Subject: Vacuum gripper for our rental take-out robots

We rent take-out robots to injection moulders and need a four-cup vacuum gripper to go with them, 500 a year. A unit serves a different part every few weeks. It is reset by people who have never seen it, and it gets knocked.

It must carry 0.25 kg hanging level under the cups, with a safety factor of four at rest and two when lifted at 1 g. Tell us also what it holds against an upright mould face. Parts come out at up to 120 °C, one every 20 seconds round the clock. The flat spots we can grip are often only 12 mm across. Parts may sit up to 8 mm closer than expected, and no cup may press harder than 5 N within that.

Users must be able to set the cups 30 to 180 mm apart one way and 30 to 150 mm the other, up to 240 mm out from the robot adapter's centre line, and at heights that differ by 15 mm. They have ordinary hand keys. Loosening a setting must not shed nuts or washers. Worn cups must change by hand.

Between the open mould halves we have 110 mm from adapter face to cup lips, and 350 mm square across. Mass is limited to 0.75 kg without hoses. Sooner or later someone drives the gripper into the mould: allow 50 N on every cup at once, at any setting, after which it should carry on working without being reset.

The robot's adapter has an 18 mm wide face with a tongue for a 6.4 mm groove, and standard M5 hammer nuts for slot 6 (10 × 5.8 × 3.1 mm, 800 N each). We can fit up to eight. The robot supplies one vacuum line, a tube of 6 mm outside diameter, at 60 kPa below ambient, and has the valve and vacuum switch. Our users cut their own branch hoses from 6 × 4 mm stock.

**Design reasoning**

**What the cups and the knock ask for**

The part weighs 0.25 × 9.81 = 2.45 N, so a factor of four needs about 10 N from four cups. The knock is far larger: 50 N on each cup, 200 N in all. It sizes the frame, and the vacuum sizes only the cups.

The worst setting has all four cups at the far end of their travel. In this layout that is 274 mm from the adapter's centre line for the outer pair and 254 mm for the inner pair. Each side of the frame then sees 50 × (0.274 + 0.254) = 26.4 N m, and the adapter sees 52.8 N m.

**Two rails on a cross member**

A plate drilled for each part would be stiff and light, but it can't be reset. One central bar with arms to both sides would save a rail. However, a clamp reaches 12 mm behind its cup and the bar is 9 mm to its edge, so cups on opposite sides could never come closer than 42 mm. The brief asks for 30 mm.

I therefore use a 250 mm cross member on the adapter and two 300 mm rails across it, with the cup arms pointing inwards.
- Across, the cups stand 22 to 172 mm apart.
- Along a rail, they stand 20 to 203 mm apart with the crossing 75 mm from the rail's end.
- Sliding the rail through its joint brings the outer cup to 300 − 18 − 8 = 274 mm, with the joint's nut and the arm's nut each against an end cap.

**A bar that can be twisted**

Slots let every joint on the bars slide and clamp anywhere. The adapter fixes the opening at 6.4 mm. The bar is 18 mm square with slots above and below only. Slots on all four sides would break into each other: each chamber reaches 5.5 mm sideways from the centre, and the next one would start 3.2 mm from it.

The plain sides leave room for a closed void between the slots, with 2 mm side walls and 1.7 mm floors. The cross member takes 26.4 N m as twist. Its walls enclose about 100 mm², so the mean shear in the thinner wall is 26,400 / (2 × 100 × 1.7) = 78 MPa. The peak in the slot-floor fillets is an estimated 112 MPa. That is just over the shear yield of the weakest 6063-T6, 0.58 × 170 = 99 MPa, so a small local set must be expected until the reach is stopped at 240 mm, where the peak is about 98 MPa.

Rails and cross member share this extrusion, 425 m a year. It is sawn, tapped M4 in the void at both ends, and anodised. Six moulded nylon caps press into the void and keep slack nuts in.

Pressed in alone, a cap would come off under a hard push from a slack nut, and a slackened rail or arm could then slide off its bar and fall. So an M4 screw through each cap bites into the floors above and below the void. Its head bears on 23 mm² of nylon, good for about 900 N at 40 MPa. A nut pushes off centre, which at worst doubles the pull on the screw, so a cap stands a push of about 450 N.

**Joints that clamp square and drop nothing**

Each crossing has a milled 6061-T6 plate, 38 mm across flats and 6 mm thick. A channel 1 mm deep and 18.3 mm wide in each face squares the two bars. Two M5 screws go down into a long nut in the cross member, and two go up into a like nut in the rail.

At 3 N m each screw pulls about 3 / (0.2 × 0.005) = 3000 N. The plate bears on the bar out to 8.15 mm from its centre line, so tilting it takes 26,400 / 8.15 = 3240 N, against 6000 N from the pair.

All channel nuts are milled steel. They hang on their screws as they slide in, so a slackened joint stays together.

**Cup arms**

An arm must move along the rail and in and out from it. Twin slots do both with one pair of M4 screws. Slack, the arm can still turn, so the user squares it by eye; tight, two screws resist turning better than one. The reach runs from 21 to 56 mm.

The tongue is 16 × 4 mm, less two 4.5 mm slots, which leaves 7 mm of width. At full reach the rail's edge is 47 mm from the cup: 50 × 47 / (7 × 4² / 6) = 126 MPa, about half the yield of 6061-T6.

The head is 7 mm thick with a reamed 10 mm bore, slit on one side and pinched by an M3 screw. At 0.6 N m the screw pulls about 1000 N. Even with a friction of 0.1 on two sides, that holds 200 N against the 50 N knock. At 2000 arms a year, milling from bar suits the slots, step and bore.

**Plungers for the depth error**

Bellows cups alone would give about 5 mm, and 8 mm is needed. So each cup rides on a sprung rod with 10 mm of stroke. The spring is 0.45 mm stainless wire at 0.18 N/mm. It is 30.5 mm long free and 19.5 mm fitted, which gives 2.0 N out and 3.9 N fully in.

Vacuum could enter through the sleeve's side, but it would then need sliding seals. I take it through a 2.2 mm bore in the rod, so nothing that slides has to seal.

The stainless rod runs in two brass bushes pressed into a turned aluminium sleeve. When driven home, the cup holder lands on the upper bush before the spring closes, and the knock passes to the sleeve and clamp without loading the spring further. The tail, lower flange and barb are all under 10 mm across, so a whole plunger goes in and out through its clamp.

**Cups for small, hot flats**

The lip is 10.2 mm across, for 12 mm flats. Taking the 7.4 mm waist as the working diameter, each cup holds 43 mm² × 0.06 N/mm² = 2.6 N. Nitrile rubber is marginal at 120 °C, so the cups are compression-moulded silicone. The neck stretches over a beaded nipple and comes off by hand.

**Air, hoses and bought parts**

A drilled aluminium manifold on the near rail takes the robot's tube through a bought push-in fitting. It has four barbs for 6 × 4 mm hose, and the gallery's far end is plugged. The user runs one hose to the barb under each plunger and leaves a slack loop. All ports are M5 with nylon gaskets. Screws, gaskets and inlet are bought. There are no cables.

**Assembly and service**

1. Hang the nuts on the cross plates, slide these onto the cross member, add the rails and tighten.
2. Fit the gaskets and fittings to the manifold, hang its nut on its two screws, and slide it onto the near rail.
3. Press the bushes into the sleeves. Drop in the greased spring, then the rod with its holder. Screw on the tail with sealant, then add barb and cup.
4. Clamp each plunger in its arm, hang washer plate and nut on the screws, and slide the arm onto its rail.
5. Press in the caps and screw each to its bar, with thread lock.

With the tail unscrewed, rod and spring come out at the top. Three hex keys do every setting.

**Check against the brief**

- Payload: not shown yet. If the four cups share the weight evenly, 10.4 / 2.45 = 4.2 at rest and 2.1 at 1 g, only 5% over on an assumed working diameter. The cup force is to be tested, and the waist widened if it is under 2.45 N.
- Upright face: 5.2 N at a friction of 0.5, so 0.13 kg lifted at 1 g with a factor of two. That is about half the level payload, and is to be tested.
- Cup spacing: met, 20 to 203 mm against 30 to 180, and 22 to 172 mm against 30 to 150. Reach: met, 274 mm against 240. Height: 19 mm at full grip against 15, but only 12.5 mm clear of both bushes, so free running near both ends is to be tested, and the sleeve lengthened if the rod binds.
- Depth error: met, 10 mm against 8. Force: the spring gives 3.5 N at 8 mm against 5, but friction and hose drag come on top and must be measured.
- 12 mm flats: met, 10.2 mm lip, with 0.9 mm a side for aim.
- Adapter face to lips: met, 91 mm as set and 94 mm at the highest full grip, against 110.
- Width: met if the rails are staggered by no more than 34 mm: 316 mm along each rail with its cap screws, and 294 mm across with the rails fully apart and the arms drawn in.
- Mass: met, about 0.70 kg against 0.75, of which the bars are 170 mm² × 850 mm × 0.0027 g/mm³ = 390 g.
- Knock: to be tested. The cross member may keep an estimated 0.04 mm of set at the outer cup. Full reach needs all eight hammer nuts: 8 × 800 N × 8.6 mm = 55 N m against 52.8. That is too close, so the reach must be stopped at the 240 mm asked, which takes 46 N m.
- 120 °C and round-the-clock duty: to be tested. The spring reaches about 640 MPa in shear, with a modest fatigue margin.
- Hand keys: met, 2.5, 3 and 4 mm. Nuts and washers: met, half a turn frees a joint and about five part it. Cups by hand: met, a 6.2 mm neck over a 7.8 mm bead. Tube, hose, adapter: met, 6 mm inlet, 4.5 mm barbs, 6.4 mm slot.
- Newcomers: resetting is to be tried with them, and the 34 mm limit needs a mark on the rails.

Trade-offs still open:
- A slack clamp lets its plunger fall out if the cups point down. It needs a removable stop, which isn't in the model yet.
- At the lowest setting the clamp grips over the upper bush, and at the highest over the lower one; free running must be tested at both. A plunger pushed in at the lowest setting brings its barb 16.5 mm behind the adapter face, and its hose further, so the adapter must stay clear, and the buyer must say what room is behind its face.
- Cups set close together across the rails leave little room for a key at the pinch screws, so their heights are set first. At 30 mm the heads can come within 8 mm of each other; the buyer must be asked if that order will do.

Open points:
- One leaking cup weakens all four, since they share one gallery, and a hot part could then fall on someone. The gripper therefore goes out on hire only where the space under the travel is fenced off, and with the robot's vacuum switch set to bar the lift below 45 kPa, three quarters of the supply, where four sound cups hold 4 × 43 × 0.045 = 7.7 N against the 4.9 N of a lift at 1 g. That is a factor of 1.6; the two asked take 57 kPa, so the setting must rise or the cups must grow. Whether one open cup trips it is to be tested.

design.py (build123d, millimetres) builds the pieces and their assembly, and ends with product, the parts list, where each made piece names the folder of its shop programs. Its other words: bodies: what moves as one, the first standing still; joins: how the copies of a body hold; joints: a tree, each at 0 in the pose drawn; flexible: thin and springy; stops: copies that meet at the end of a range; springs: their two ends; order: each copy with the way it comes from, and how far; show: about six seconds of the product at work; stands: false if it is held, hung or bolted down; mounted: what a wall, door or bench holds; part_of: the larger machine; carries: the load of its use; yearly: how many are made in a year; spec: the ratings, loads, sizes and flows of such a product; drives: what moves each axis; tools: tool points with their payload; tolerances: datums, sizes and fits that matter, by piece.

FILE: design.py
"""Four-cup vacuum end-of-arm tool: two rails on a cross member, four sprung plungers and a manifold."""
import math

from build123d import *


# ISO 4762 socket screws and their holes, by thread diameter
M3, M4, M5 = 3, 4, 5
PITCH = {M3: 0.5, M4: 0.7, M5: 0.8}
TAP_DRILL = {M3: 2.5, M4: 3.3, M5: 4.2}
CLEARANCE = {M3: 3.4, M4: 4.5, M5: 5.5}
HEAD_D = {M3: 5.5, M4: 7, M5: 8.5}
KEY_AF = {M3: 2.5, M4: 3, M5: 4}
CROSS_SCREW_L = 10
BRACKET_SCREW_L = 10
MANIFOLD_SCREW_L = 14
PINCH_SCREW_L = 12
CAP_SCREW_L = 12
LEAD_IN = 0.3
EDGE_BREAK = 0.3
THREAD_CHAMFER = 0.5
MAJOR_UNDER, PITCH_D_UNDER = 0.024, 0.08  # turned threads are cut so much under the basic diameters: ISO 965 6g as cut, with room for 5 um of nickel
RELIEF_D, RELIEF_W = {M4: 3.3, M5: 3.9}, 1.2  # their run-out groove

# Profile: a closed box between two T-slots, for the 26 N m with which a knock at full reach twists the cross member.
# The cross member's lower slot is the robot's face. It takes the adapter's tongue and standard M5 hammer nuts for slot 6 (10 x 5.8 x 3.1, 800 N),
# which drop in with the caps on: four hold a knock as set, eight at full reach. Adapter and nuts belong to the robot
PROFILE = 18
PROFILE_R = 0.4
RAIL_L = 300
CROSS_L = 250
SLOT_W = 6.4
LIP = 1.8
SLOT_DEPTH = 5.8
CHAMBER_W = 11
FLOOR_W, FLOOR_R = 8.2, 2.3  # the flanks leave a hammer nut room for its quarter turn
FLOOR_WALL, SIDE_WALL = 1.7, 2  # round the void
VOID_R = 1
LIP_Z = PROFILE / 2 - LIP
FLOOR_Z = PROFILE / 2 - SLOT_DEPTH
KNEE_Z = FLOOR_Z + (CHAMBER_W - FLOOR_W) / 2
VOID_W, VOID_H = PROFILE - 2 * SIDE_WALL, 2 * (FLOOR_Z - FLOOR_WALL)

# End cap
CAP_H = 4
CAP_LAND = 1
CAP_TAPER = 18  # degrees
CAP_R = 0.4
CAP_WALL = 2
CAP_DRAFT = 1  # degrees
CAP_POCKET, CAP_POCKET_R, CAP_ROOT_R = 13, 1, 0.6
CAP_BOSS_D = 10  # round the screw, down to the bar's end
CAP_TAP, CAP_DRILL = 9.5, 11.5  # depths in the bar's void, where the M4 thread bites into both floors and leaves 1.2 of each
PEG_L = 3.8
PEG_RIB_W, PEG_RIB_PITCH = 1, 6  # one rib along the void and two across it, with round tips
PEG_RIB_GRIP = 0.15  # as moulded, each tip stands so far over the void's wall, and is crushed on the way in
PEG_LEAD, PEG_LEAD_ANGLE = 0.8, 20

# Cross plate
PLATE_AF = 38
PLATE_T = 6
CHANNEL_W = PROFILE + 0.3
CHANNEL_DEPTH = 1
NOTCH_W, NOTCH_DEPTH = 1, 0.4  # clears each corner of the channels
CROSS_PITCH = 28

# Channel nuts
NUT_W = 10
NUT_T = 3.5  # under the lips
NUT_BEVEL = 1.5
RIB_W, RIB_H = 6, 1.5
RIB_LEAD, NUT_LEAD = 0.8, 0.5  # lead-ins at both ends, on the rib's corners and under the back
CROSS_NUT_L = 36
BRACKET_NUT_L = 16
MANIFOLD_NUT_L = 35

# Bracket: sizes run from the clamp's axis
BRACKET_W = 16
BRACKET_L = 61
BRACKET_T = 4
BRACKET_R = 0.5
CLAMP_D = 10
CLAMP_T = 7
CLAMP_BACK = 12
EAR_X, EAR_BACK = 12, 9.5
EAR_ROOT_R = 2.5
SLIT_Y, SLIT_W = 3, 1
PINCH_X = 8
PINCH_TAP, PINCH_DRILL = 13.5, 15.5  # depths
TWIN_PITCH = 8
TWIN_NEAR, TWIN_FAR = 16, 56
WASHER_L, WASHER_W, WASHER_T, WASHER_R = 15, 12, 1.5, 1.5

# Plunger
STROKE = 10
SLEEVE_D = CLAMP_D - 0.04  # anodising takes up 0.02 of the play
SLEEVE_L = 26
SLEEVE_EDGE = 0.3
SLEEVE_BORE = 6.2  # leaves a wall of 1.9 under the clamp
UPPER_SEAT = 7.6
BUSH_SUNK = 1  # the upper bush lies so far under the sleeve's mouth
UPPER_BUSH_BORE, UPPER_BUSH_L = 6, 3
LOWER_BUSH_BORE, LOWER_BUSH_L = 4.6, 2.5
FLANGE_D, FLANGE_T = 9, 1
BUSH_PRESS = 0.03
SEAT_FIT, BUSH_FIT, PRESS_RA = "H7", "js7", 0.8  # on the sizes as drawn: both bushes are tight at either limit
BUSH_EDGE = 0.2
ROD_PLAY = 0.1  # a running fit, of which press fit and pinch clamp take up to 0.05
ROD_D = UPPER_BUSH_BORE - ROD_PLAY
STEM_D = LOWER_BUSH_BORE - ROD_PLAY  # the rod's lower part, inside the spring
ROD_TOP_THREAD = 6.5
STEM_THREAD, STEM_PITCH, STEM_TAP_DRILL = 7, 0.5, 3.5  # M4 x 0.5 into the tail
AIR_BORE = 2.2  # through rod, holder and barbs
SPRING_D, SPRING_WIRE, SPRING_COILS = 5.7, 0.45, 13.5
SPRING_FREE = 30.5  # 2.0 N out and 3.9 N in, at a shear of 330 and 640 MPa
SEAT_DEPTH = BUSH_SUNK + UPPER_BUSH_L
SPRING_Z = FLANGE_T + LOWER_BUSH_L
SHOULDER_Z = FLANGE_T + SLEEVE_L - SEAT_DEPTH  # where the rod rests on the spring
SPRING_FITTED = SHOULDER_Z - SPRING_Z
ROD_L = SHOULDER_Z + UPPER_BUSH_L + STROKE  # from the tail to the cup holder
TAIL_AF, TAIL_L = 8, 13
TAIL_TAP, TAIL_DRILL = 4.8, 6  # depths of the barb's port
HOLDER_AF, HOLDER_H = 8, 6
BOSS_D, BOSS_L = 7, 2.5  # under the holder's hexagon; it meets the upper bush at full stroke
HOLDER_TAP, HOLDER_DRILL = 7.7, 9  # depths
NECK_D, NECK_L = 7, 3
BEAD_D, BEAD_L, BEAD_CONE = 7.8, 0.8, 2
NIPPLE_TIP_D, NIPPLE_L = 4, 7.5
HEX_CHAMFER = 30  # degrees
HEX_LAND = 0.1  # the chamfer starts so far inside the flats

# Bellows cup: a lip, one full fold, and a hollow base whose thin shoulder folds down round the nipple's tip; together they give about 5
CUP_H = 16
CUP_LIP_D, CUP_LIP_LAND = 10.2, 0.3
CUP_FOLD_D, CUP_FOLD_Z = 11.6, 10.5
CUP_BASE_D, CUP_BASE_H = 12.4, 6
CUP_HEEL = 1.2
CUP_WAIST_D = 7.4
CUP_WAIST_Z = (8, 13)
CUP_WALL = 0.8  # measured radially
CUP_THIN_Z = 4.5  # from here up the base is as thin as the fold
CUP_R = 0.5
CUP_STRETCH = 0.8  # the neck is so much under the nipple

# Manifold and fittings: all ports are M5 x 0.8 to ISO 16030, with a flat face for a gasket and studs 4 long
MANIFOLD_L, MANIFOLD_W, MANIFOLD_H = 35, 15, 10
MANIFOLD_BACK = 4.5  # from the screws to the back face
MANIFOLD_PITCH = 27
GALLERY_Y, PORT_Z = -6, 6  # high enough for the inlet's hexagon to stop at any angle
GALLERY_D = 3
OUTLET_PITCH = 12
PORT_TAP, PORT_DRILL = 5.5, 7  # depths
PORT_THREAD = 4
GASKET_D, GASKET_T = 7.5, 0.5
GASKET_BORE = 4.1  # it is wound on over the thread, and stays captive and centred in the run-out groove
FITTING_AF = 7
BARB_HEX_H = 2.5
BARB_L = 7.5  # for hose 6 x 4
BARB_D, BARB_ROOT_D, BARB_TIP_D = 4.5, 3.6, 3.4
BARB_CONE, BARB_GAP = 2.5, 1
PLUG_HEX_H = 2.5
INLET_TUBE = 6  # push-in fitting for tube of 6 outside
INLET_AF, INLET_HEX_H = 10, 8.5
INLET_D, INLET_H = 9.8, 12.5
INLET_COLLAR_D, INLET_COLLAR_H, INLET_COLLAR_GAP = 9.6, 2.5, 1
INLET_SLEEVE_D, INLET_SLEEVE_L = 7.6, 4
INLET_CATCH_D, INLET_CATCH_L = 8.2, 0.8  # keeps the collar in
INLET_FLOOR = 2
INLET_BORE = 2.5

# Settings
CROSS_X, CROSS_Y = 75, -32
RAIL_SPACING = 177
MANIFOLD_X = 54
SLEEVE_PROUD = 16
STATIONS = [(119, 41), (210, 39), (133.5, 37), (222, 36)]  # along the rail and in from it: two near, two far

RAIL_Y = (0, RAIL_SPACING)
PLATE_Z = PROFILE - CHANNEL_DEPTH
RAIL_Z = PLATE_Z + PLATE_T - CHANNEL_DEPTH + PROFILE / 2
RAIL_TOP = RAIL_Z + PROFILE / 2
BRACKET_Z = RAIL_TOP + BRACKET_T
PLUNGER_Z = BRACKET_Z + SLEEVE_PROUD - SLEEVE_L - FLANGE_T
MANIFOLD_FRONT = MANIFOLD_BACK - MANIFOLD_W

UP = (Align.CENTER, Align.CENTER, Align.MIN)
DOWN = (Align.CENTER, Align.CENTER, Align.MAX)
DRILL_POINT = 118  # degrees


def slot_outline():
    """Half of the upper T-slot, from the face to the floor."""
    return [(SLOT_W / 2, PROFILE / 2), (SLOT_W / 2, LIP_Z), (CHAMBER_W / 2, LIP_Z), (CHAMBER_W / 2, KNEE_Z), (FLOOR_W / 2, FLOOR_Z)]


def void_outline():
    """The void's right half, one wall away from the slots and from the side face."""
    knee = FLOOR_W / 2 + FLOOR_WALL * math.tan(math.radians(22.5))
    tip = VOID_H / 2 + VOID_W / 2 - knee
    return [(knee, -VOID_H / 2), (VOID_W / 2, -tip), (VOID_W / 2, tip), (knee, VOID_H / 2)]


def profile_section():
    with BuildSketch(mode=Mode.PRIVATE) as section:
        Rectangle(PROFILE, PROFILE)
        with PolarLocations(0, 2):
            Polygon(*reversed(slot_outline()), *[(-u, v) for u, v in slot_outline()], align=None, mode=Mode.SUBTRACT)
        fillet([v for v in section.vertices() if abs(v.Y) > (FLOOR_Z + KNEE_Z) / 2], PROFILE_R)
        fillet([v for v in section.vertices() if abs(v.Y) < (FLOOR_Z + KNEE_Z) / 2], FLOOR_R)
        Polygon(*void_outline(), *[(-u, -v) for u, v in void_outline()], align=None, mode=Mode.SUBTRACT)
        fillet(section.face().inner_wires()[0].vertices(), VOID_R)
    return section.sketch


def profile(length):
    """A sawn bar, its void tapped at both ends for the cap screws."""
    ends = [Plane((x, 0, 0), z_dir=(way, 0, 0)) for x, way in ((0, -1), (length, 1))]
    with BuildPart() as bar:
        extrude(Plane.YZ * profile_section(), amount=length, dir=(1, 0, 0))
        add([drilled(end, TAP_DRILL[M4], CAP_DRILL) for end in ends], mode=Mode.SUBTRACT)
        with Locations(*ends):
            Hole(M4 / 2, CAP_TAP)
    return bar.part


def make_rail():
    return profile(RAIL_L)


def make_cross_member():
    return profile(CROSS_L)


def make_end_cap():
    with BuildPart() as cap:
        with BuildSketch():
            Rectangle(PROFILE, PROFILE)
        extrude(amount=CAP_LAND)
        extrude(cap.faces().sort_by(Axis.Z)[-1], amount=CAP_H - CAP_LAND, taper=CAP_TAPER)
        fillet([e for e in cap.edges() if e.center().Z not in (0, CAP_LAND)], CAP_R)
        with BuildSketch():  # cored out to an even wall
            RectangleRounded(CAP_POCKET, CAP_POCKET, CAP_POCKET_R)
        extrude(amount=CAP_H - CAP_WALL, taper=CAP_DRAFT, mode=Mode.SUBTRACT)
        fillet(cap.edges(Select.LAST).group_by(Axis.Z)[-1], CAP_ROOT_R)
        Cylinder(CAP_BOSS_D / 2, CAP_H - CAP_WALL, align=UP)
        with BuildSketch(Plane.XY.offset(CAP_H - CAP_WALL)) as peg:  # a ribbed peg for the void
            SlotOverall(VOID_W + 2 * PEG_RIB_GRIP, PEG_RIB_W)
            with GridLocations(PEG_RIB_PITCH, 0, 2, 1):
                SlotOverall(VOID_H + 2 * PEG_RIB_GRIP, PEG_RIB_W, rotation=90)
            fillet([v for v in peg.vertices() if abs(v.X) < PEG_RIB_PITCH and abs(v.Y) < 0.6 * PEG_RIB_W], CAP_R)
        extrude(amount=-(CAP_H - CAP_WALL + PEG_L - PEG_LEAD))
        extrude(cap.faces().group_by(Axis.Z)[0], amount=PEG_LEAD, taper=PEG_LEAD_ANGLE)
        Hole(CLEARANCE[M4] / 2)
    return cap.part


def make_cross_plate():
    with BuildPart() as plate:
        with BuildSketch():
            RegularPolygon(PLATE_AF / 2, 8, major_radius=False, rotation=22.5)
        extrude(amount=PLATE_T)
        chamfer(plate.edges().group_by(Axis.Z)[-1], EDGE_BREAK)
        for face in (Plane.YX, Plane.XY.offset(PLATE_T)):  # the lower channel straddles the cross member, the upper one takes the rail
            with Locations(face):
                Box(PLATE_AF, CHANNEL_W, CHANNEL_DEPTH, align=DOWN, mode=Mode.SUBTRACT)
                with GridLocations(0, CHANNEL_W - NOTCH_W, 1, 2):
                    Box(PLATE_AF, NOTCH_W, CHANNEL_DEPTH + NOTCH_DEPTH, align=DOWN, mode=Mode.SUBTRACT)
        with PolarLocations(CROSS_PITCH / 2, 4):
            Hole(CLEARANCE[M5] / 2)
    return plate.part


def channel_nut(length, thread, pitch):
    with BuildPart() as nut:
        Box(length, NUT_W, NUT_T, align=DOWN)
        chamfer(nut.edges().filter_by(Axis.X).group_by(Axis.Z)[0], NUT_BEVEL)
        chamfer(nut.edges().filter_by(Axis.Y).group_by(Axis.Z)[0], NUT_LEAD)
        with BuildSketch() as rib:
            Rectangle(length, RIB_W)
            chamfer(rib.vertices(), RIB_LEAD)
        extrude(amount=RIB_H)
        with GridLocations(pitch, 0, 2, 1):
            Hole(thread / 2)
    return nut.part


def make_cross_nut():
    return channel_nut(CROSS_NUT_L, M5, CROSS_PITCH)


def make_bracket_nut():
    return channel_nut(BRACKET_NUT_L, M4, TWIN_PITCH)


def make_manifold_nut():
    return channel_nut(MANIFOLD_NUT_L, M4, MANIFOLD_PITCH)


def drilled(plane, d, depth):
    """A blind hole with the drill's point, going down from the plane."""
    point = d / 2 / math.tan(math.radians(DRILL_POINT / 2))
    with BuildPart(mode=Mode.PRIVATE) as hole:
        with BuildSketch(Plane.XZ):
            Polygon((0, -depth - point), (d / 2, -depth), (d / 2, 0), (0, 0), align=None)
        revolve(axis=Axis.Z)
    return plane * hole.part


def bracket_outline():
    """Corners (x, y, radius), clockwise from the tongue's end."""
    half = BRACKET_W / 2
    return [(-half, -BRACKET_L, BRACKET_R), (-half, half, half), (EAR_X, half, BRACKET_R), (EAR_X, -EAR_BACK, BRACKET_R),
            (half, -CLAMP_BACK, EAR_ROOT_R), (half, -BRACKET_L, BRACKET_R)]


def make_bracket():
    pinch = Plane((PINCH_X, BRACKET_W / 2, -CLAMP_T / 2), z_dir=(0, 1, 0))
    with BuildPart() as bracket:
        with BuildSketch() as plan:
            Polygon(*[(x, y) for x, y, _ in reversed(bracket_outline())], align=None)
            for x, y, radius in bracket_outline():
                fillet(plan.vertices().sort_by_distance((x, y, 0))[0], radius)
        extrude(amount=-CLAMP_T)
        chamfer(bracket.edges().group_by(Axis.Z)[-1], EDGE_BREAK)
        with BuildSketch():
            with Locations((0, -(TWIN_NEAR + TWIN_FAR) / 2)), GridLocations(TWIN_PITCH, 0, 2, 1):
                SlotCenterToCenter(TWIN_FAR - TWIN_NEAR, CLEARANCE[M4], rotation=90)
        extrude(amount=-CLAMP_T, mode=Mode.SUBTRACT)
        with Locations((0, -CLAMP_BACK, -BRACKET_T)):  # the tongue is thinner than the clamp
            Box(2 * EAR_X, BRACKET_L, CLAMP_T, align=(Align.CENTER, Align.MAX, Align.MAX), mode=Mode.SUBTRACT)
        CounterSinkHole(CLAMP_D / 2, CLAMP_D / 2 + LEAD_IN, counter_sink_angle=90)
        with Locations((0, SLIT_Y, 0)):
            Box(EAR_X, SLIT_W, CLAMP_T, align=(Align.MIN, Align.CENTER, Align.MAX), mode=Mode.SUBTRACT)
        add(drilled(pinch, TAP_DRILL[M3], PINCH_DRILL), mode=Mode.SUBTRACT)
        with Locations(pinch):
            Hole(M3 / 2, PINCH_TAP)
            Hole(CLEARANCE[M3] / 2, BRACKET_W / 2 - SLIT_Y)
    return bracket.part


def make_washer_plate():
    with BuildPart() as washer:
        with BuildSketch():
            RectangleRounded(WASHER_L, WASHER_W, WASHER_R)
            with GridLocations(TWIN_PITCH, 0, 2, 1):
                Circle(CLEARANCE[M4] / 2, mode=Mode.SUBTRACT)
        extrude(amount=WASHER_T)
    return washer.part


def make_sleeve():
    with BuildPart() as sleeve:
        Cylinder(SLEEVE_D / 2, SLEEVE_L, align=UP)
        chamfer(sleeve.edges().filter_by(GeomType.CIRCLE), SLEEVE_EDGE)
        with Locations(Plane.YX):
            CounterSinkHole(SLEEVE_BORE / 2, SLEEVE_BORE / 2 + LEAD_IN, counter_sink_angle=90)
        with Locations((0, 0, SLEEVE_L)):  # the upper bush is pressed in from the mouth, down to this seat's floor
            CounterSinkHole(UPPER_SEAT / 2, UPPER_SEAT / 2 + BUSH_EDGE, SEAT_DEPTH, 90)
    return sleeve.part


def make_upper_bush():
    with BuildPart() as bush:
        Cylinder((UPPER_SEAT + BUSH_PRESS) / 2, UPPER_BUSH_L, align=UP)
        chamfer(bush.edges().sort_by(Axis.Z)[0], LEAD_IN)
        with Locations((0, 0, UPPER_BUSH_L)):
            CounterSinkHole(UPPER_BUSH_BORE / 2, UPPER_BUSH_BORE / 2 + BUSH_EDGE, counter_sink_angle=90)
    return bush.part


def make_lower_bush():
    with BuildPart() as bush:
        Cylinder((SLEEVE_BORE + BUSH_PRESS) / 2, FLANGE_T + LOWER_BUSH_L, align=UP)
        chamfer(bush.edges().sort_by(Axis.Z)[-1], BUSH_EDGE)
        Cylinder(FLANGE_D / 2, FLANGE_T, align=UP)
        with Locations((0, 0, FLANGE_T + LOWER_BUSH_L)):
            CounterSinkHole(LOWER_BUSH_BORE / 2, LOWER_BUSH_BORE / 2 + BUSH_EDGE, counter_sink_angle=90)
    return bush.part


def stud(length, d=M5):
    """A threaded end on z = 0, pointing down, with its relief and chamfer."""
    with BuildPart(mode=Mode.PRIVATE) as end:
        Cylinder(RELIEF_D[d] / 2, RELIEF_W, align=DOWN)
        with Locations((0, 0, -RELIEF_W)):
            Cylinder(d / 2, length - RELIEF_W, align=DOWN)
        chamfer(end.edges().sort_by(Axis.Z)[0], THREAD_CHAMFER)
    return end.part


def make_rod():
    with BuildPart() as rod:
        Cylinder(STEM_D / 2, SHOULDER_Z, align=UP)
        with Locations((0, 0, SHOULDER_Z)):
            Cylinder(ROD_D / 2, ROD_L - SHOULDER_Z, align=UP)
        add(stud(STEM_THREAD, M4))
        with Locations(Plane.YX.offset(-ROD_L)):
            add(stud(ROD_TOP_THREAD))
        Hole(AIR_BORE / 2)
    return rod.part


def make_spring():
    with BuildPart() as spring:
        Cylinder(SPRING_D / 2, SPRING_FITTED, align=UP)
        Hole(SPRING_D / 2 - SPRING_WIRE)
    return spring.part


def hex_chamfer(af):
    """(radius, depth) of the cone that turns off a hexagon's corners, from the end face to just past the corners."""
    land, beyond = af / 2 - HEX_LAND, af / math.sqrt(3) + HEX_LAND
    return [(land, 0), (beyond, (beyond - land) * math.tan(math.radians(HEX_CHAMFER)))]


def hexagon(af, height):
    """A length of hexagon bar on z = 0, its corners turned off at both ends."""
    with BuildPart(mode=Mode.PRIVATE) as bar:
        with BuildSketch():
            RegularPolygon(af / 2, 6, major_radius=False)
        extrude(amount=height)
        with BuildSketch(Plane.XZ):
            Polygon((0, 0), *hex_chamfer(af), *[(r, height - depth) for r, depth in reversed(hex_chamfer(af))], (0, height), align=None)
        revolve(axis=Axis.Z, mode=Mode.INTERSECT)
    return bar.part


def make_tail():
    with BuildPart() as tail:
        add(hexagon(TAIL_AF, TAIL_L))
        Hole(M4 / 2)
        add(drilled(Plane.YX, TAP_DRILL[M5], TAIL_DRILL), mode=Mode.SUBTRACT)
        with Locations(Plane.YX):
            Hole(M5 / 2, TAIL_TAP)
    return tail.part


def nipple_outline():
    """(radius, height over the hexagon), from the root to the tip."""
    return [(NECK_D / 2, 0), (NECK_D / 2, NECK_L), (BEAD_D / 2, NECK_L), (BEAD_D / 2, NECK_L + BEAD_L),
            (NIPPLE_TIP_D / 2, NECK_L + BEAD_L + BEAD_CONE), (NIPPLE_TIP_D / 2, NIPPLE_L)]


def make_cup_holder():
    with BuildPart() as holder:
        Cylinder(BOSS_D / 2, BOSS_L, align=UP)
        with Locations((0, 0, BOSS_L)):
            add(hexagon(HOLDER_AF, HOLDER_H - BOSS_L))
        with BuildSketch(Plane.XZ):
            with Locations((0, HOLDER_H)):
                Polygon((0, 0), *nipple_outline(), (0, NIPPLE_L), align=None)
        revolve(axis=Axis.Z)
        add(drilled(Plane.YX, TAP_DRILL[M5], HOLDER_DRILL), mode=Mode.SUBTRACT)
        Hole(M5 / 2, HOLDER_TAP)
        Hole(AIR_BORE / 2)
    return holder.part


def cup_outlines():
    """Outside and inside of the cup as (radius, height), from the neck to the lip."""
    folds = [(CUP_WAIST_D / 2, CUP_WAIST_Z[0]), (CUP_FOLD_D / 2, CUP_FOLD_Z), (CUP_WAIST_D / 2, CUP_WAIST_Z[1])]
    neck = (NECK_D - CUP_STRETCH) / 2
    outside = [(CUP_BASE_D / 2 - CUP_HEEL, 0), (CUP_BASE_D / 2, CUP_HEEL), (CUP_BASE_D / 2, CUP_BASE_H), *folds,
               (CUP_LIP_D / 2, CUP_H - CUP_LIP_LAND), (CUP_LIP_D / 2, CUP_H)]
    inside = [(neck, 0), (neck, NECK_L), (BEAD_D / 2 + CUP_R, NECK_L), (CUP_BASE_D / 2 - CUP_WALL, CUP_THIN_Z), (CUP_BASE_D / 2 - CUP_WALL, CUP_BASE_H),
              *[(r - CUP_WALL, z) for r, z in folds], (CUP_LIP_D / 2 - 2 * CUP_LIP_LAND, CUP_H)]
    return outside, inside


def make_cup():
    outside, inside = cup_outlines()
    with BuildPart() as cup:
        with BuildSketch(Plane.XZ) as wall:
            Polygon(*outside, *reversed(inside), align=None)
            fillet([v for v in wall.vertices() if 0 < v.Y <= CUP_WAIST_Z[1] and v.Y != NECK_L], CUP_R)
        revolve(axis=Axis.Z)
    return cup.part


def manifold_ports():
    """The inlet, the plugged end, two front outlets and two back outlets, each facing out."""
    ends = [Plane((way * MANIFOLD_L / 2, GALLERY_Y, PORT_Z), x_dir=(0, 1, 0), z_dir=(way, 0, 0)) for way in (-1, 1)]
    sides = [Plane((x * OUTLET_PITCH / 2, y, PORT_Z), x_dir=(1, 0, 0), z_dir=(0, way, 0)) for y, way in ((MANIFOLD_FRONT, -1), (MANIFOLD_BACK, 1)) for x in (-1, 1)]
    return ends + sides


def make_manifold():
    ports = manifold_ports()
    with BuildPart() as block:
        with Locations((0, MANIFOLD_BACK)):
            Box(MANIFOLD_L, MANIFOLD_W, MANIFOLD_H, align=(Align.CENTER, Align.MAX, Align.MIN))
        chamfer([e for e in block.edges() if e.center().Z > 0 or e.length < MANIFOLD_L], EDGE_BREAK)
        with GridLocations(MANIFOLD_PITCH, 0, 2, 1):
            Hole(CLEARANCE[M4] / 2)
        with Locations(ports[0]):
            Hole(GALLERY_D / 2)
        add([drilled(end, TAP_DRILL[M5], PORT_DRILL) for end in ports[:2]], mode=Mode.SUBTRACT)
        with Locations(*ports[2:4]):
            Hole(TAP_DRILL[M5] / 2)
        with Locations(*ports):
            Hole(M5 / 2, PORT_TAP)
    return block.part


def barb_outline():
    """(radius, height over the hexagon), from the root to the tip."""
    outer = BARB_L - BARB_CONE
    inner = outer - BARB_GAP - BARB_CONE
    root, crest = BARB_ROOT_D / 2, BARB_D / 2
    return [(root, 0), (root, inner), (crest, inner), (root, inner + BARB_CONE), (root, outer), (crest, outer), (BARB_TIP_D / 2, BARB_L)]


def make_barb():
    with BuildPart() as barb:
        add(hexagon(FITTING_AF, BARB_HEX_H))
        add(stud(PORT_THREAD))
        with BuildSketch(Plane.XZ):
            with Locations((0, BARB_HEX_H)):
                Polygon((0, 0), *barb_outline(), (0, BARB_L), align=None)
        revolve(axis=Axis.Z)
        Hole(AIR_BORE / 2)
    return barb.part


def make_plug():
    with BuildPart() as plug:
        add(hexagon(FITTING_AF, PLUG_HEX_H))
        add(stud(PORT_THREAD))
    return plug.part


def make_gasket():
    with BuildPart() as gasket:
        Cylinder(GASKET_D / 2, GASKET_T, align=UP)
        Hole(GASKET_BORE / 2)
    return gasket.part


def make_inlet_body():
    """The bought push-in fitting; its grip ring and seal stay undrawn."""
    with BuildPart() as body:
        Cylinder(INLET_D / 2, INLET_H, align=UP)
        chamfer(body.edges().sort_by(Axis.Z)[-1], LEAD_IN)
        add(hexagon(INLET_AF, INLET_HEX_H))
        add(stud(PORT_THREAD))
        Hole(INLET_BORE / 2)
        with Locations((0, 0, INLET_H)):
            CounterBoreHole(INLET_TUBE / 2, INLET_SLEEVE_D / 2, INLET_SLEEVE_L + INLET_COLLAR_GAP, INLET_H - INLET_FLOOR)
        with Locations((0, 0, INLET_H - INLET_SLEEVE_L + INLET_CATCH_L)):
            Cylinder(INLET_CATCH_D / 2, INLET_CATCH_L + INLET_COLLAR_GAP, align=DOWN, mode=Mode.SUBTRACT)
    return body.part


def make_inlet_collar():
    with BuildPart() as collar:
        with Locations((0, 0, INLET_H + INLET_COLLAR_GAP)):
            Cylinder(INLET_COLLAR_D / 2, INLET_COLLAR_H, align=UP)
            chamfer(collar.edges().sort_by(Axis.Z)[-1], LEAD_IN)
            Cylinder(INLET_SLEEVE_D / 2, INLET_SLEEVE_L + INLET_COLLAR_GAP, align=DOWN)
        with Locations((0, 0, INLET_H - INLET_SLEEVE_L)):
            Cylinder(INLET_CATCH_D / 2, INLET_CATCH_L, align=UP)
        with Locations((0, 0, INLET_H + INLET_COLLAR_GAP + INLET_COLLAR_H)):
            CounterSinkHole(INLET_TUBE / 2, INLET_TUBE / 2 + LEAD_IN, counter_sink_angle=90)
    return collar.part


def socket_screw(d, length):
    """ISO 4762: the head is as high as the thread is wide."""
    with BuildPart() as screw:
        Cylinder(HEAD_D[d] / 2, d, align=UP)
        fillet(screw.edges().sort_by(Axis.Z)[-1], d / 10)
        Cylinder(d / 2, length, align=DOWN)
        chamfer(screw.edges().sort_by(Axis.Z)[0], 0.12 * d)
        with BuildSketch(Plane.XY.offset(d)):
            RegularPolygon(KEY_AF[d] / 2, 6, major_radius=False)
        extrude(amount=-0.55 * d, mode=Mode.SUBTRACT)
        with Locations((0, 0, d)):  # the socket's mouth is countersunk to just past its corners
            Cone(0, 0.6 * KEY_AF[d], 0.4 * KEY_AF[d], align=DOWN, mode=Mode.SUBTRACT)
    return screw.part


def make_cross_screw():
    return socket_screw(M5, CROSS_SCREW_L)


def make_bracket_screw():
    return socket_screw(M4, BRACKET_SCREW_L)


def make_manifold_screw():
    return socket_screw(M4, MANIFOLD_SCREW_L)


def make_pinch_screw():
    return socket_screw(M3, PINCH_SCREW_L)


def make_cap_screw():
    return socket_screw(M4, CAP_SCREW_L)


# Places
FLIP = Rot(180, 0, 0)
cross_place = Location((CROSS_X, CROSS_Y, PROFILE / 2), (0, 0, 90))
rail_places = [Pos(0, y, RAIL_Z) for y in RAIL_Y]
plate_places = [Pos(CROSS_X, y, PLATE_Z) for y in RAIL_Y]
cap_places = [bar * Plane((x, 0, 0), x_dir=(0, way, 0), z_dir=(way, 0, 0)).location
              for bar, length in zip([cross_place, *rail_places], (CROSS_L, RAIL_L, RAIL_L)) for x, way in ((0, -1), (length, 1))]
carrier_places = [Location((x, RAIL_Y[k // 2], BRACKET_Z), (0, 0, 180 * (k // 2))) for k, (x, _) in enumerate(STATIONS)]
bracket_places = [place * Pos(0, reach) for place, (_, reach) in zip(carrier_places, STATIONS)]
plunger_places = [place * Pos(0, 0, PLUNGER_Z - BRACKET_Z) for place in bracket_places]
manifold_place = Pos(MANIFOLD_X, RAIL_Y[0], RAIL_TOP)
port_places = [manifold_place * port.location for port in manifold_ports()] + [place * Pos(0, 0, -TAIL_L) * FLIP for place in plunger_places]
fitting_places = [place * Pos(0, 0, GASKET_T) for place in port_places]

if __name__ == "__main__":
    rail, cap, plate, cross_nut, cross_screw = make_rail(), make_end_cap(), make_cross_plate(), make_cross_nut(), make_cross_screw()
    bracket, washer, bracket_nut = make_bracket(), make_washer_plate(), make_bracket_nut()
    bracket_screw, pinch_screw, manifold_screw, cap_screw = make_bracket_screw(), make_pinch_screw(), make_manifold_screw(), make_cap_screw()
    sleeve, upper_bush, lower_bush, rod, spring = make_sleeve(), make_upper_bush(), make_lower_bush(), make_rod(), make_spring()
    tail, holder, cup, barb, gasket = make_tail(), make_cup_holder(), make_cup(), make_barb(), make_gasket()
    assembly = Compound(children=[
        cross_place * make_cross_member(),  # Cross member-1
        *[place * rail for place in rail_places],  # Rail
        *[place * cap for place in cap_places],  # End cap
        *[place * Pos(0, 0, CAP_H) * cap_screw for place in cap_places],  # Cap screw
        *[place * plate for place in plate_places],  # Cross plate
        *[Location((CROSS_X, y, PROFILE - LIP), (0, 0, 90)) * cross_nut for y in RAIL_Y],  # Cross nut
        *[Pos(CROSS_X, y, RAIL_Z - LIP_Z) * FLIP * cross_nut for y in RAIL_Y],  # Cross nut
        *[place * Pos(0, way * CROSS_PITCH / 2, PLATE_T) * cross_screw for place in plate_places for way in (-1, 1)],  # Cross screw
        *[place * Pos(way * CROSS_PITCH / 2, 0) * FLIP * cross_screw for place in plate_places for way in (-1, 1)],  # Cross screw
        *[place * Pos(0, 0, -BRACKET_T - LIP) * bracket_nut for place in carrier_places],  # Bracket nut
        *[place * washer for place in carrier_places],  # Washer plate
        *[place * Pos(way * TWIN_PITCH / 2, 0, WASHER_T) * bracket_screw for place in carrier_places for way in (-1, 1)],  # Bracket screw
        *[place * bracket for place in bracket_places],  # Bracket
        *[place * Location((PINCH_X, BRACKET_W / 2, -CLAMP_T / 2), (-90, 0, 0)) * pinch_screw for place in bracket_places],  # Pinch screw
        *[place * Pos(0, 0, FLANGE_T) * sleeve for place in plunger_places],  # Sleeve
        *[place * Pos(0, 0, SHOULDER_Z) * upper_bush for place in plunger_places],  # Upper bush
        *[place * lower_bush for place in plunger_places],  # Lower bush
        *[place * Pos(0, 0, SPRING_Z) * spring for place in plunger_places],  # Spring
        *[place * rod for place in plunger_places],  # Rod
        *[place * Pos(0, 0, -TAIL_L) * tail for place in plunger_places],  # Tail
        *[place * Pos(0, 0, ROD_L) * holder for place in plunger_places],  # Cup holder
        *[place * Pos(0, 0, ROD_L + HOLDER_H) * cup for place in plunger_places],  # Cup
        manifold_place * make_manifold(),  # Manifold-1
        manifold_place * Pos(0, 0, -LIP) * make_manifold_nut(),  # Manifold nut-1
        *[manifold_place * Pos(way * MANIFOLD_PITCH / 2, 0, MANIFOLD_H) * manifold_screw for way in (-1, 1)],  # Manifold screw
        *[place * gasket for place in port_places],  # Gasket
        fitting_places[0] * make_inlet_body(),  # Inlet body-1
        fitting_places[0] * make_inlet_collar(),  # Inlet collar-1
        fitting_places[1] * make_plug(),  # Plug-1
        *[place * barb for place in fitting_places[2:]],  # Barb
    ])


def at(place, x=0, y=0, z=0):
    return [round(v, 3) for v in (place * Pos(x, y, z)).position]


def copies(piece, *numbers):
    return [f"{piece}-{n}" for n in numbers]


def thread(male, d, start, end, pitch=None):
    return {"male": male, "d": d, "pitch": pitch or PITCH[d], "from": list(start), "to": list(end)}


def made(name, material, finish, **more):
    return {name: {"folder": name.lower().replace(" ", "_"), "material": material, "finish": finish, **more}}


def press_faces(fit, *faces):
    """Limits and finish of round faces, each given as (diameter, height)."""
    return {"features": [{"at": [d / 2, 0, z], "size": fit, "ra": PRESS_RA} for d, z in faces]}


def slide(name, on, moves, where, axis, low, high, **more):
    """A slide and its two stops; low and high are (travel, copy, copy that it meets there)."""
    joints.append({"name": name, "type": "slide", "on": on, "moves": moves, "at": where, "axis": axis, "range": [low[0], high[0]], **more})
    stops.extend({"joint": name, "at": end[0], "between": list(end[1:])} for end in (low, high) if end[1:])


X, Y, Z = [1, 0, 0], [0, 1, 0], [0, 0, 1]
MINUS_X, MINUS_Y, MINUS_Z = [-1, 0, 0], [0, -1, 0], [0, 0, -1]
SIDES = ("near", "far")
bodies = {"cross member": ["Cross member-1", *copies("End cap", 1, 2), *copies("Cap screw", 1, 2)]}
joints, stops, springs, order, flows = [], [], [], [], []
joins = [[f"End cap-{n + 1}", bar, "press"] for n, bar in enumerate(2 * ["Cross member-1"] + 2 * ["Rail-1"] + 2 * ["Rail-2"])]


def fitting(name, body, gasket):
    """A group: the gasket is wound on the stud, which points down, before the fitting goes into its port."""
    way = [round(v) for v in (port_places[gasket - 1] * Pos(0, 0, -1)).position - port_places[gasket - 1].position]
    return [{"group": name, "steps": [{"put": body}, {"put": [f"Gasket-{gasket}"], "from": way, "travel": 6}]},
            {"put": [f"@{name}"], "from": [-v for v in way], "travel": 10}]


# Tightening, in N m: cross screws 3, bracket screws 2, manifold screws 1, pinch screws 0.6, fittings 0.6, cup holders 0.8, tails 0.25, cap screws 0.4 with thread lock.
# Each channel nut is hung on its screws, half a turn slack, and slid in from the profile's end together with the piece that it holds.
# Rod, bushes and spring are greased for life with PTFE grease (friction 0.15).

# Limits of the hand settings
NUT_END = CROSS_NUT_L / 2  # a cross nut against a cap
FIRST_X = CROSS_X + PROFILE / 2 + FITTING_AF / math.sqrt(3)  # the hexagon of a plunger's barb against the cross member
LAST_X = RAIL_L - BRACKET_NUT_L / 2  # a bracket nut against a cap
CLOSEST = BRACKET_W / 2 + EAR_X  # two clamps side by side
CLOSING = RAIL_SPACING - STATIONS[0][1] - STATIONS[2][1] - BRACKET_W - 2 * M3  # the inner pinch screws head to head
REACH_MIN, REACH_MAX = PROFILE / 2 + CLAMP_BACK, TWIN_FAR + (CLEARANCE[M4] - M4) / 2
# The clamp grips its sleeve fully from 16 below this setting to 3 above; slack, it lets the plunger sink onto its cup or be drawn out.
SUNK = BRACKET_Z - (PLUNGER_Z + ROD_L + HOLDER_H)
DRAWN_OUT = BRACKET_Z - PLUNGER_Z + TAIL_L + GASKET_T + BARB_HEX_H + BARB_L

for k, side in enumerate(SIDES):
    n, inner, outer = k + 1, 2 * k + 1, 2 * k + 2
    inner_x, outer_x = STATIONS[inner - 1][0], STATIONS[outer - 1][0]
    bodies[f"{side} plate"] = [f"Cross plate-{n}", *copies("Cross nut", n, n + 2), *copies("Cross screw", inner, outer, inner + 4, outer + 4)]
    bodies[f"{side} rail"] = [f"Rail-{n}", *copies("End cap", inner + 2, outer + 2), *copies("Cap screw", inner + 2, outer + 2)]
    ends = [(CROSS_Y + NUT_END, "Cross nut-1", "End cap-1"), (CLOSING, "Pinch screw-1", "Pinch screw-3")] if side == "near" else \
           [(-CLOSING, "Pinch screw-3", "Pinch screw-1"), (CROSS_Y + CROSS_L - NUT_END - RAIL_SPACING, "Cross nut-2", "End cap-2")]
    slide(f"{side} spread", "cross member", f"{side} plate", at(plate_places[k]), Y, *ends, holds_by=[f"Cross plate-{n}", "Cross member-1"])
    slide(f"{side} reach", f"{side} plate", f"{side} rail", at(plate_places[k], z=PLATE_T), X,
          (FIRST_X - LAST_X + CLOSEST, f"Barb-{inner + 4}", "Cross member-1"), (CROSS_X - NUT_END, f"End cap-{inner + 2}", f"Cross nut-{n + 2}"),
          holds_by=[f"Cross plate-{n}", f"Rail-{n}"], after={f"along {outer}": LAST_X - outer_x, f"along {inner}": LAST_X - CLOSEST - inner_x})
    slide(f"along {inner}", f"{side} rail", f"carrier {inner}", at(carrier_places[inner - 1]), X,
          (FIRST_X - inner_x, f"Barb-{inner + 4}", "Cross member-1"), (LAST_X - CLOSEST - inner_x, f"Bracket-{inner}", f"Bracket-{outer}"),
          holds_by=[f"Bracket nut-{inner}", f"Rail-{n}"], after={f"along {outer}": LAST_X - outer_x})
    slide(f"along {outer}", f"{side} rail", f"carrier {outer}", at(carrier_places[outer - 1]), X,
          (FIRST_X + CLOSEST - outer_x, f"Bracket-{outer}", f"Bracket-{inner}"), (LAST_X - outer_x, f"Bracket nut-{outer}", f"End cap-{outer + 2}"),
          holds_by=[f"Bracket nut-{outer}", f"Rail-{n}"], after={f"along {inner}": FIRST_X - inner_x})
    order += [
        {"group": f"{side} plate", "steps": [
            {"put": [f"Cross plate-{n}"]},
            {"put": [f"Cross nut-{n}"], "from": MINUS_Z, "travel": 10},
            {"put": copies("Cross screw", inner, outer), "from": Z, "travel": 15},
            {"put": [f"Cross nut-{n + 2}"], "from": Z, "travel": 10},
            {"put": copies("Cross screw", inner + 4, outer + 4), "from": MINUS_Z, "travel": 15}]},
        {"put": [f"@{side} plate"], "from": (MINUS_Y, Y)[k], "travel": 70},
        {"put": [f"Rail-{n}"], "from": X, "travel": 100}]

bodies["near rail"] += ["Manifold-1", "Manifold nut-1", "Inlet body-1", "Inlet collar-1", "Plug-1", *copies("Manifold screw", 1, 2),
                        *copies("Gasket", *range(1, 7)), *copies("Barb", *range(1, 5))]
order += [
    {"group": "manifold", "steps": [
        {"put": ["Manifold-1"]},
        *fitting("inlet", ["Inlet body-1", "Inlet collar-1"], 1),
        *fitting("plug", ["Plug-1"], 2),
        *[step for n in range(1, 5) for step in fitting(f"barb {n}", [f"Barb-{n}"], n + 2)],
        {"put": ["Manifold nut-1"], "from": MINUS_Z, "travel": 10},
        {"put": copies("Manifold screw", 1, 2), "from": Z, "travel": 20}]},
    {"put": ["@manifold"], "from": MINUS_X, "travel": 80}]

for k, (place, (along, reach)) in enumerate(zip(plunger_places, STATIONS)):
    n, inward = k + 1, (Y, MINUS_Y)[k // 2]
    screws = copies("Bracket screw", 2 * n - 1, 2 * n)
    bodies[f"carrier {n}"] = [f"Bracket nut-{n}", f"Washer plate-{n}", *screws]
    bodies[f"bracket {n}"] = [f"Bracket-{n}", f"Pinch screw-{n}"]
    bodies[f"sleeve {n}"] = [f"Sleeve-{n}", f"Upper bush-{n}", f"Lower bush-{n}", f"Spring-{n}"]
    bodies[f"plunger {n}"] = [f"Rod-{n}", f"Tail-{n}", f"Cup holder-{n}", f"Cup-{n}", f"Gasket-{n + 6}", f"Barb-{n + 4}"]
    joins += [[f"Upper bush-{n}", f"Sleeve-{n}", "press"], [f"Lower bush-{n}", f"Sleeve-{n}", "press"], [f"Cup-{n}", f"Cup holder-{n}", "snap"]]
    joins += [[f"{end}-{n}", f"Rod-{n}", "glue"] for end in ("Cup holder", "Tail")]
    slide(f"across {n}", f"carrier {n}", f"bracket {n}", at(carrier_places[k]), inward,
          (REACH_MIN - reach, f"Bracket-{n}", f"Rail-{k // 2 + 1}"), (REACH_MAX - reach, f"Bracket-{n}", screws[0]), holds_by=[f"Washer plate-{n}", f"Bracket-{n}"])
    slide(f"height {n}", f"bracket {n}", f"sleeve {n}", at(bracket_places[k]), Z,
          (SUNK, f"Cup-{n}", f"Bracket-{n}"), (DRAWN_OUT,), holds_by=[f"Bracket-{n}", f"Sleeve-{n}"], comes_out=True)
    slide(f"stroke {n}", f"sleeve {n}", f"plunger {n}", at(place, z=SHOULDER_Z), MINUS_Z, (0, f"Tail-{n}", f"Lower bush-{n}"), (STROKE, f"Cup holder-{n}", f"Upper bush-{n}"))
    springs.append({"copy": f"Spring-{n}", "from": [f"sleeve {n}", at(place, z=SPRING_Z)], "to": [f"plunger {n}", at(place, z=SHOULDER_Z)]})
    order += [
        {"group": f"rod {n}", "steps": [
            {"put": [f"Rod-{n}"]},
            {"put": [f"Cup holder-{n}"], "from": Z, "travel": 10}]},
        {"group": f"plunger {n}", "steps": [
            {"put": [f"Sleeve-{n}"]},
            {"put": [f"Lower bush-{n}"], "from": MINUS_Z, "travel": 10},
            {"put": [f"Upper bush-{n}"], "from": Z, "travel": 10},
            {"put": [f"Spring-{n}"], "from": Z, "travel": 30},
            {"put": [f"@rod {n}"], "from": Z, "travel": 40},
            {"put": [f"Tail-{n}"], "from": MINUS_Z, "travel": 10},
            *fitting(f"barb {n + 4}", [f"Barb-{n + 4}"], n + 6),
            {"put": [f"Cup-{n}"], "from": Z, "travel": 15}]},
        {"group": f"bracket {n}", "steps": [
            {"put": [f"Bracket-{n}"]},
            {"put": [f"@plunger {n}"], "from": Z, "travel": 45},
            {"put": [f"Pinch screw-{n}"], "from": inward, "travel": 15},
            {"put": [f"Washer plate-{n}"], "from": Z, "travel": 10},
            {"put": [f"Bracket nut-{n}"], "from": MINUS_Z, "travel": 10},
            {"put": screws, "from": Z, "travel": 15}]},
        {"put": [f"@bracket {n}"], "from": X, "travel": RAIL_L - along + BRACKET_W}]

order = [{"put": ["Cross member-1"]}, *order,
         *[{"put": copies(piece, *caps), "from": way, "travel": travel} for caps, way in (((1,), MINUS_Y), ((2,), Y), ((3, 5), MINUS_X), ((4, 6), X))
           for piece, travel in (("End cap", 15), ("Cap screw", 20))]]

# Vacuum: one 6 mm tube from the robot's ejector and valve (-60 kPa) enters the inlet, and the gallery feeds Barb-1 to Barb-4.
# Each plunger is open from its barb (Barb-5 to Barb-8) through tail, rod and holder to the cup.
# No hoses are fitted: the user cuts four of 6 x 4 to suit the cups' setting, one from each manifold barb to a plunger. There are no electrics.
VACUUM_BAR = 0.6
CUP_FORCE = 2.6  # newtons at which one cup lets go
CUP_FRICTION = 0.5  # on a dry moulding
# The payload is for a part that hangs level under the cups: a factor of four at rest, and of two when it is lifted at 1 g.
# On an upright face the cups hold 5.2 N by friction; with a factor of two that is 0.13 kg lifted at 1 g, and 0.085 kg at 2 g.
PAYLOAD_KG = 0.25
KNOCK = 50  # newtons on a plunger that is driven home against the mould
BARB_MOUTH = BARB_HEX_H + BARB_L - 1
flows += [{"of": "air", "bar": VACUUM_BAR, "in": at(fitting_places[0], z=INLET_H), "out": at(place, z=BARB_MOUTH), "bore": AIR_BORE} for place in fitting_places[2:6]]
flows += [{"of": "air", "bar": VACUUM_BAR, "in": at(place, z=ROD_L + HOLDER_H + CUP_WAIST_Z[1]), "out": at(barb_place, z=BARB_MOUTH), "bore": AIR_BORE}
          for place, barb_place in zip(plunger_places, fitting_places[6:])]


def every(joint, value):
    return {f"{joint} {n}": value for n in range(1, len(STATIONS) + 1)}


ALUMINIUM, ANODISED = "aluminium 6061-T6", "anodised aluminium"
INLET = "compact one-touch male connector, brass, M5 stud, 6 mm tube, hexagon 10, -100 kPa to 10 bar"
PORT_STUD = thread(True, M5, (0, 0, -RELIEF_W), (0, 0, -PORT_THREAD))

product = {
    "name": "Four-cup vacuum end-of-arm tool",
    "yearly": 500,
    "pieces": {
        **made("Cross member", "aluminium 6063-T6", ANODISED),
        **made("Rail", "aluminium 6063-T6", ANODISED),
        **made("End cap", "PA6", "#26346e plastic"),
        **made("Cross plate", ALUMINIUM, ANODISED),
        **made("Cross nut", "mild steel S235", "zinc steel"),
        **made("Bracket nut", "mild steel S235", "zinc steel"),
        **made("Manifold nut", "mild steel S235", "zinc steel"),
        **made("Washer plate", "stainless steel 304", "stainless steel"),
        **made("Bracket", ALUMINIUM, ANODISED),
        **made("Sleeve", ALUMINIUM, "#0a64aa anodised aluminium"),
        **made("Upper bush", "brass C360", "brass"),
        **made("Lower bush", "brass C360", "brass"),
        **made("Spring", "stainless spring steel 301", "stainless steel"),  # EN 10270-3 wire, stress relieved; drawn as its envelope
        **made("Rod", "stainless steel 303", "stainless steel", threads=[thread(True, M4, (0, 0, -RELIEF_W), (0, 0, -STEM_THREAD), STEM_PITCH),
                                                                         thread(True, M5, (0, 0, ROD_L + RELIEF_W), (0, 0, ROD_L + ROD_TOP_THREAD))]),
        **made("Tail", ALUMINIUM, ANODISED, threads=[thread(False, M5, (0, 0, 0), (0, 0, TAIL_TAP)), thread(False, M4, (0, 0, TAIL_L), (0, 0, TAIL_DRILL), STEM_PITCH)]),
        **made("Cup holder", "brass C360", "nickel", threads=[thread(False, M5, (0, 0, 0), (0, 0, HOLDER_TAP))]),
        **made("Cup", "silicone", "translucent white"),
        **made("Manifold", ALUMINIUM, ANODISED, threads=[thread(False, M5, at(port.location), at(port.location, z=-PORT_TAP)) for port in manifold_ports()]),
        **made("Barb", "brass C360", "nickel", threads=[PORT_STUD]),
        **made("Plug", "brass C360", "nickel", threads=[PORT_STUD]),
        "Gasket": {"bought": f"captive sealing washer for M5 fittings, {GASKET_BORE} x {GASKET_D} x {GASKET_T}, nylon", "material": "PA6", "finish": "black plastic",
                   "grams": 0.018, "flexible": True},
        "Inlet body": {"bought": INLET, "material": "brass", "finish": "brass", "grams": 5.5, "threads": [PORT_STUD]},
        "Inlet collar": {"bought": INLET, "material": "pom", "finish": "light grey plastic", "grams": 0.26},
        "Cross screw": {"bought": f"ISO4762 M5x{CROSS_SCREW_L}", "finish": "nickel"},
        "Bracket screw": {"bought": f"ISO4762 M4x{BRACKET_SCREW_L}", "finish": "nickel"},
        "Manifold screw": {"bought": f"ISO4762 M4x{MANIFOLD_SCREW_L}", "finish": "nickel"},
        "Pinch screw": {"bought": f"ISO4762 M3x{PINCH_SCREW_L}", "finish": "nickel"},
        "Cap screw": {"bought": f"ISO4762 M4x{CAP_SCREW_L}", "finish": "nickel"},
    },
    "tolerances": {
        "Sleeve": press_faces(SEAT_FIT, (UPPER_SEAT, SLEEVE_L - SEAT_DEPTH / 2), (SLEEVE_BORE, LOWER_BUSH_L / 2)),
        "Upper bush": press_faces(BUSH_FIT, (UPPER_SEAT + BUSH_PRESS, UPPER_BUSH_L / 2)),
        "Lower bush": press_faces(BUSH_FIT, (SLEEVE_BORE + BUSH_PRESS, FLANGE_T + LOWER_BUSH_L / 2)),
    },
    "bodies": bodies,
    "joins": joins,
    "joints": joints,
    "stops": stops,
    "springs": springs,
    "order": order,
    "drives": [],
    "tools": [{"on": f"Cup-{k + 1}", "at": at(place, z=ROD_L + HOLDER_H + CUP_H), "payload_kg": PAYLOAD_KG / len(STATIONS)} for k, place in enumerate(plunger_places)],
    "show": [
        {"move": {"near spread": 15, "far spread": -15, "near reach": 25, "far reach": 25}, "seconds": 1},
        {"move": {"along 1": -5, "along 2": 45, "along 3": -19, "along 4": 34, **every("across", -12), **every("height", -4)}, "seconds": 1},
        {"move": every("stroke", STROKE), "seconds": 0.8},
        {"move": every("stroke", 0), "seconds": 0.6},
        {"move": {joint["name"]: 0 for joint in joints}, "seconds": 1.2},
        {"move": every("stroke", STROKE), "seconds": 0.8},
        {"move": every("stroke", 0), "seconds": 0.6},
    ],
    "carries": [{"on": copies("Cup holder", 1, 2, 3, 4), "newtons": len(STATIONS) * CUP_FORCE * share, "way": way} for share, way in ((1, Z), (CUP_FRICTION, X))],
    "stands": False,
    "mounted": ["Cross member-1"],
    "part_of": "take-out robot of an injection moulding machine",
    "spec": {
        "grams": 700,
        "flows": flows,
        "loads": [{"on": f"Sleeve-{k + 1}", "newtons": KNOCK, "way": MINUS_Z, "at": at(place, z=FLANGE_T + SLEEVE_L)} for k, place in enumerate(plunger_places)],
    },
}
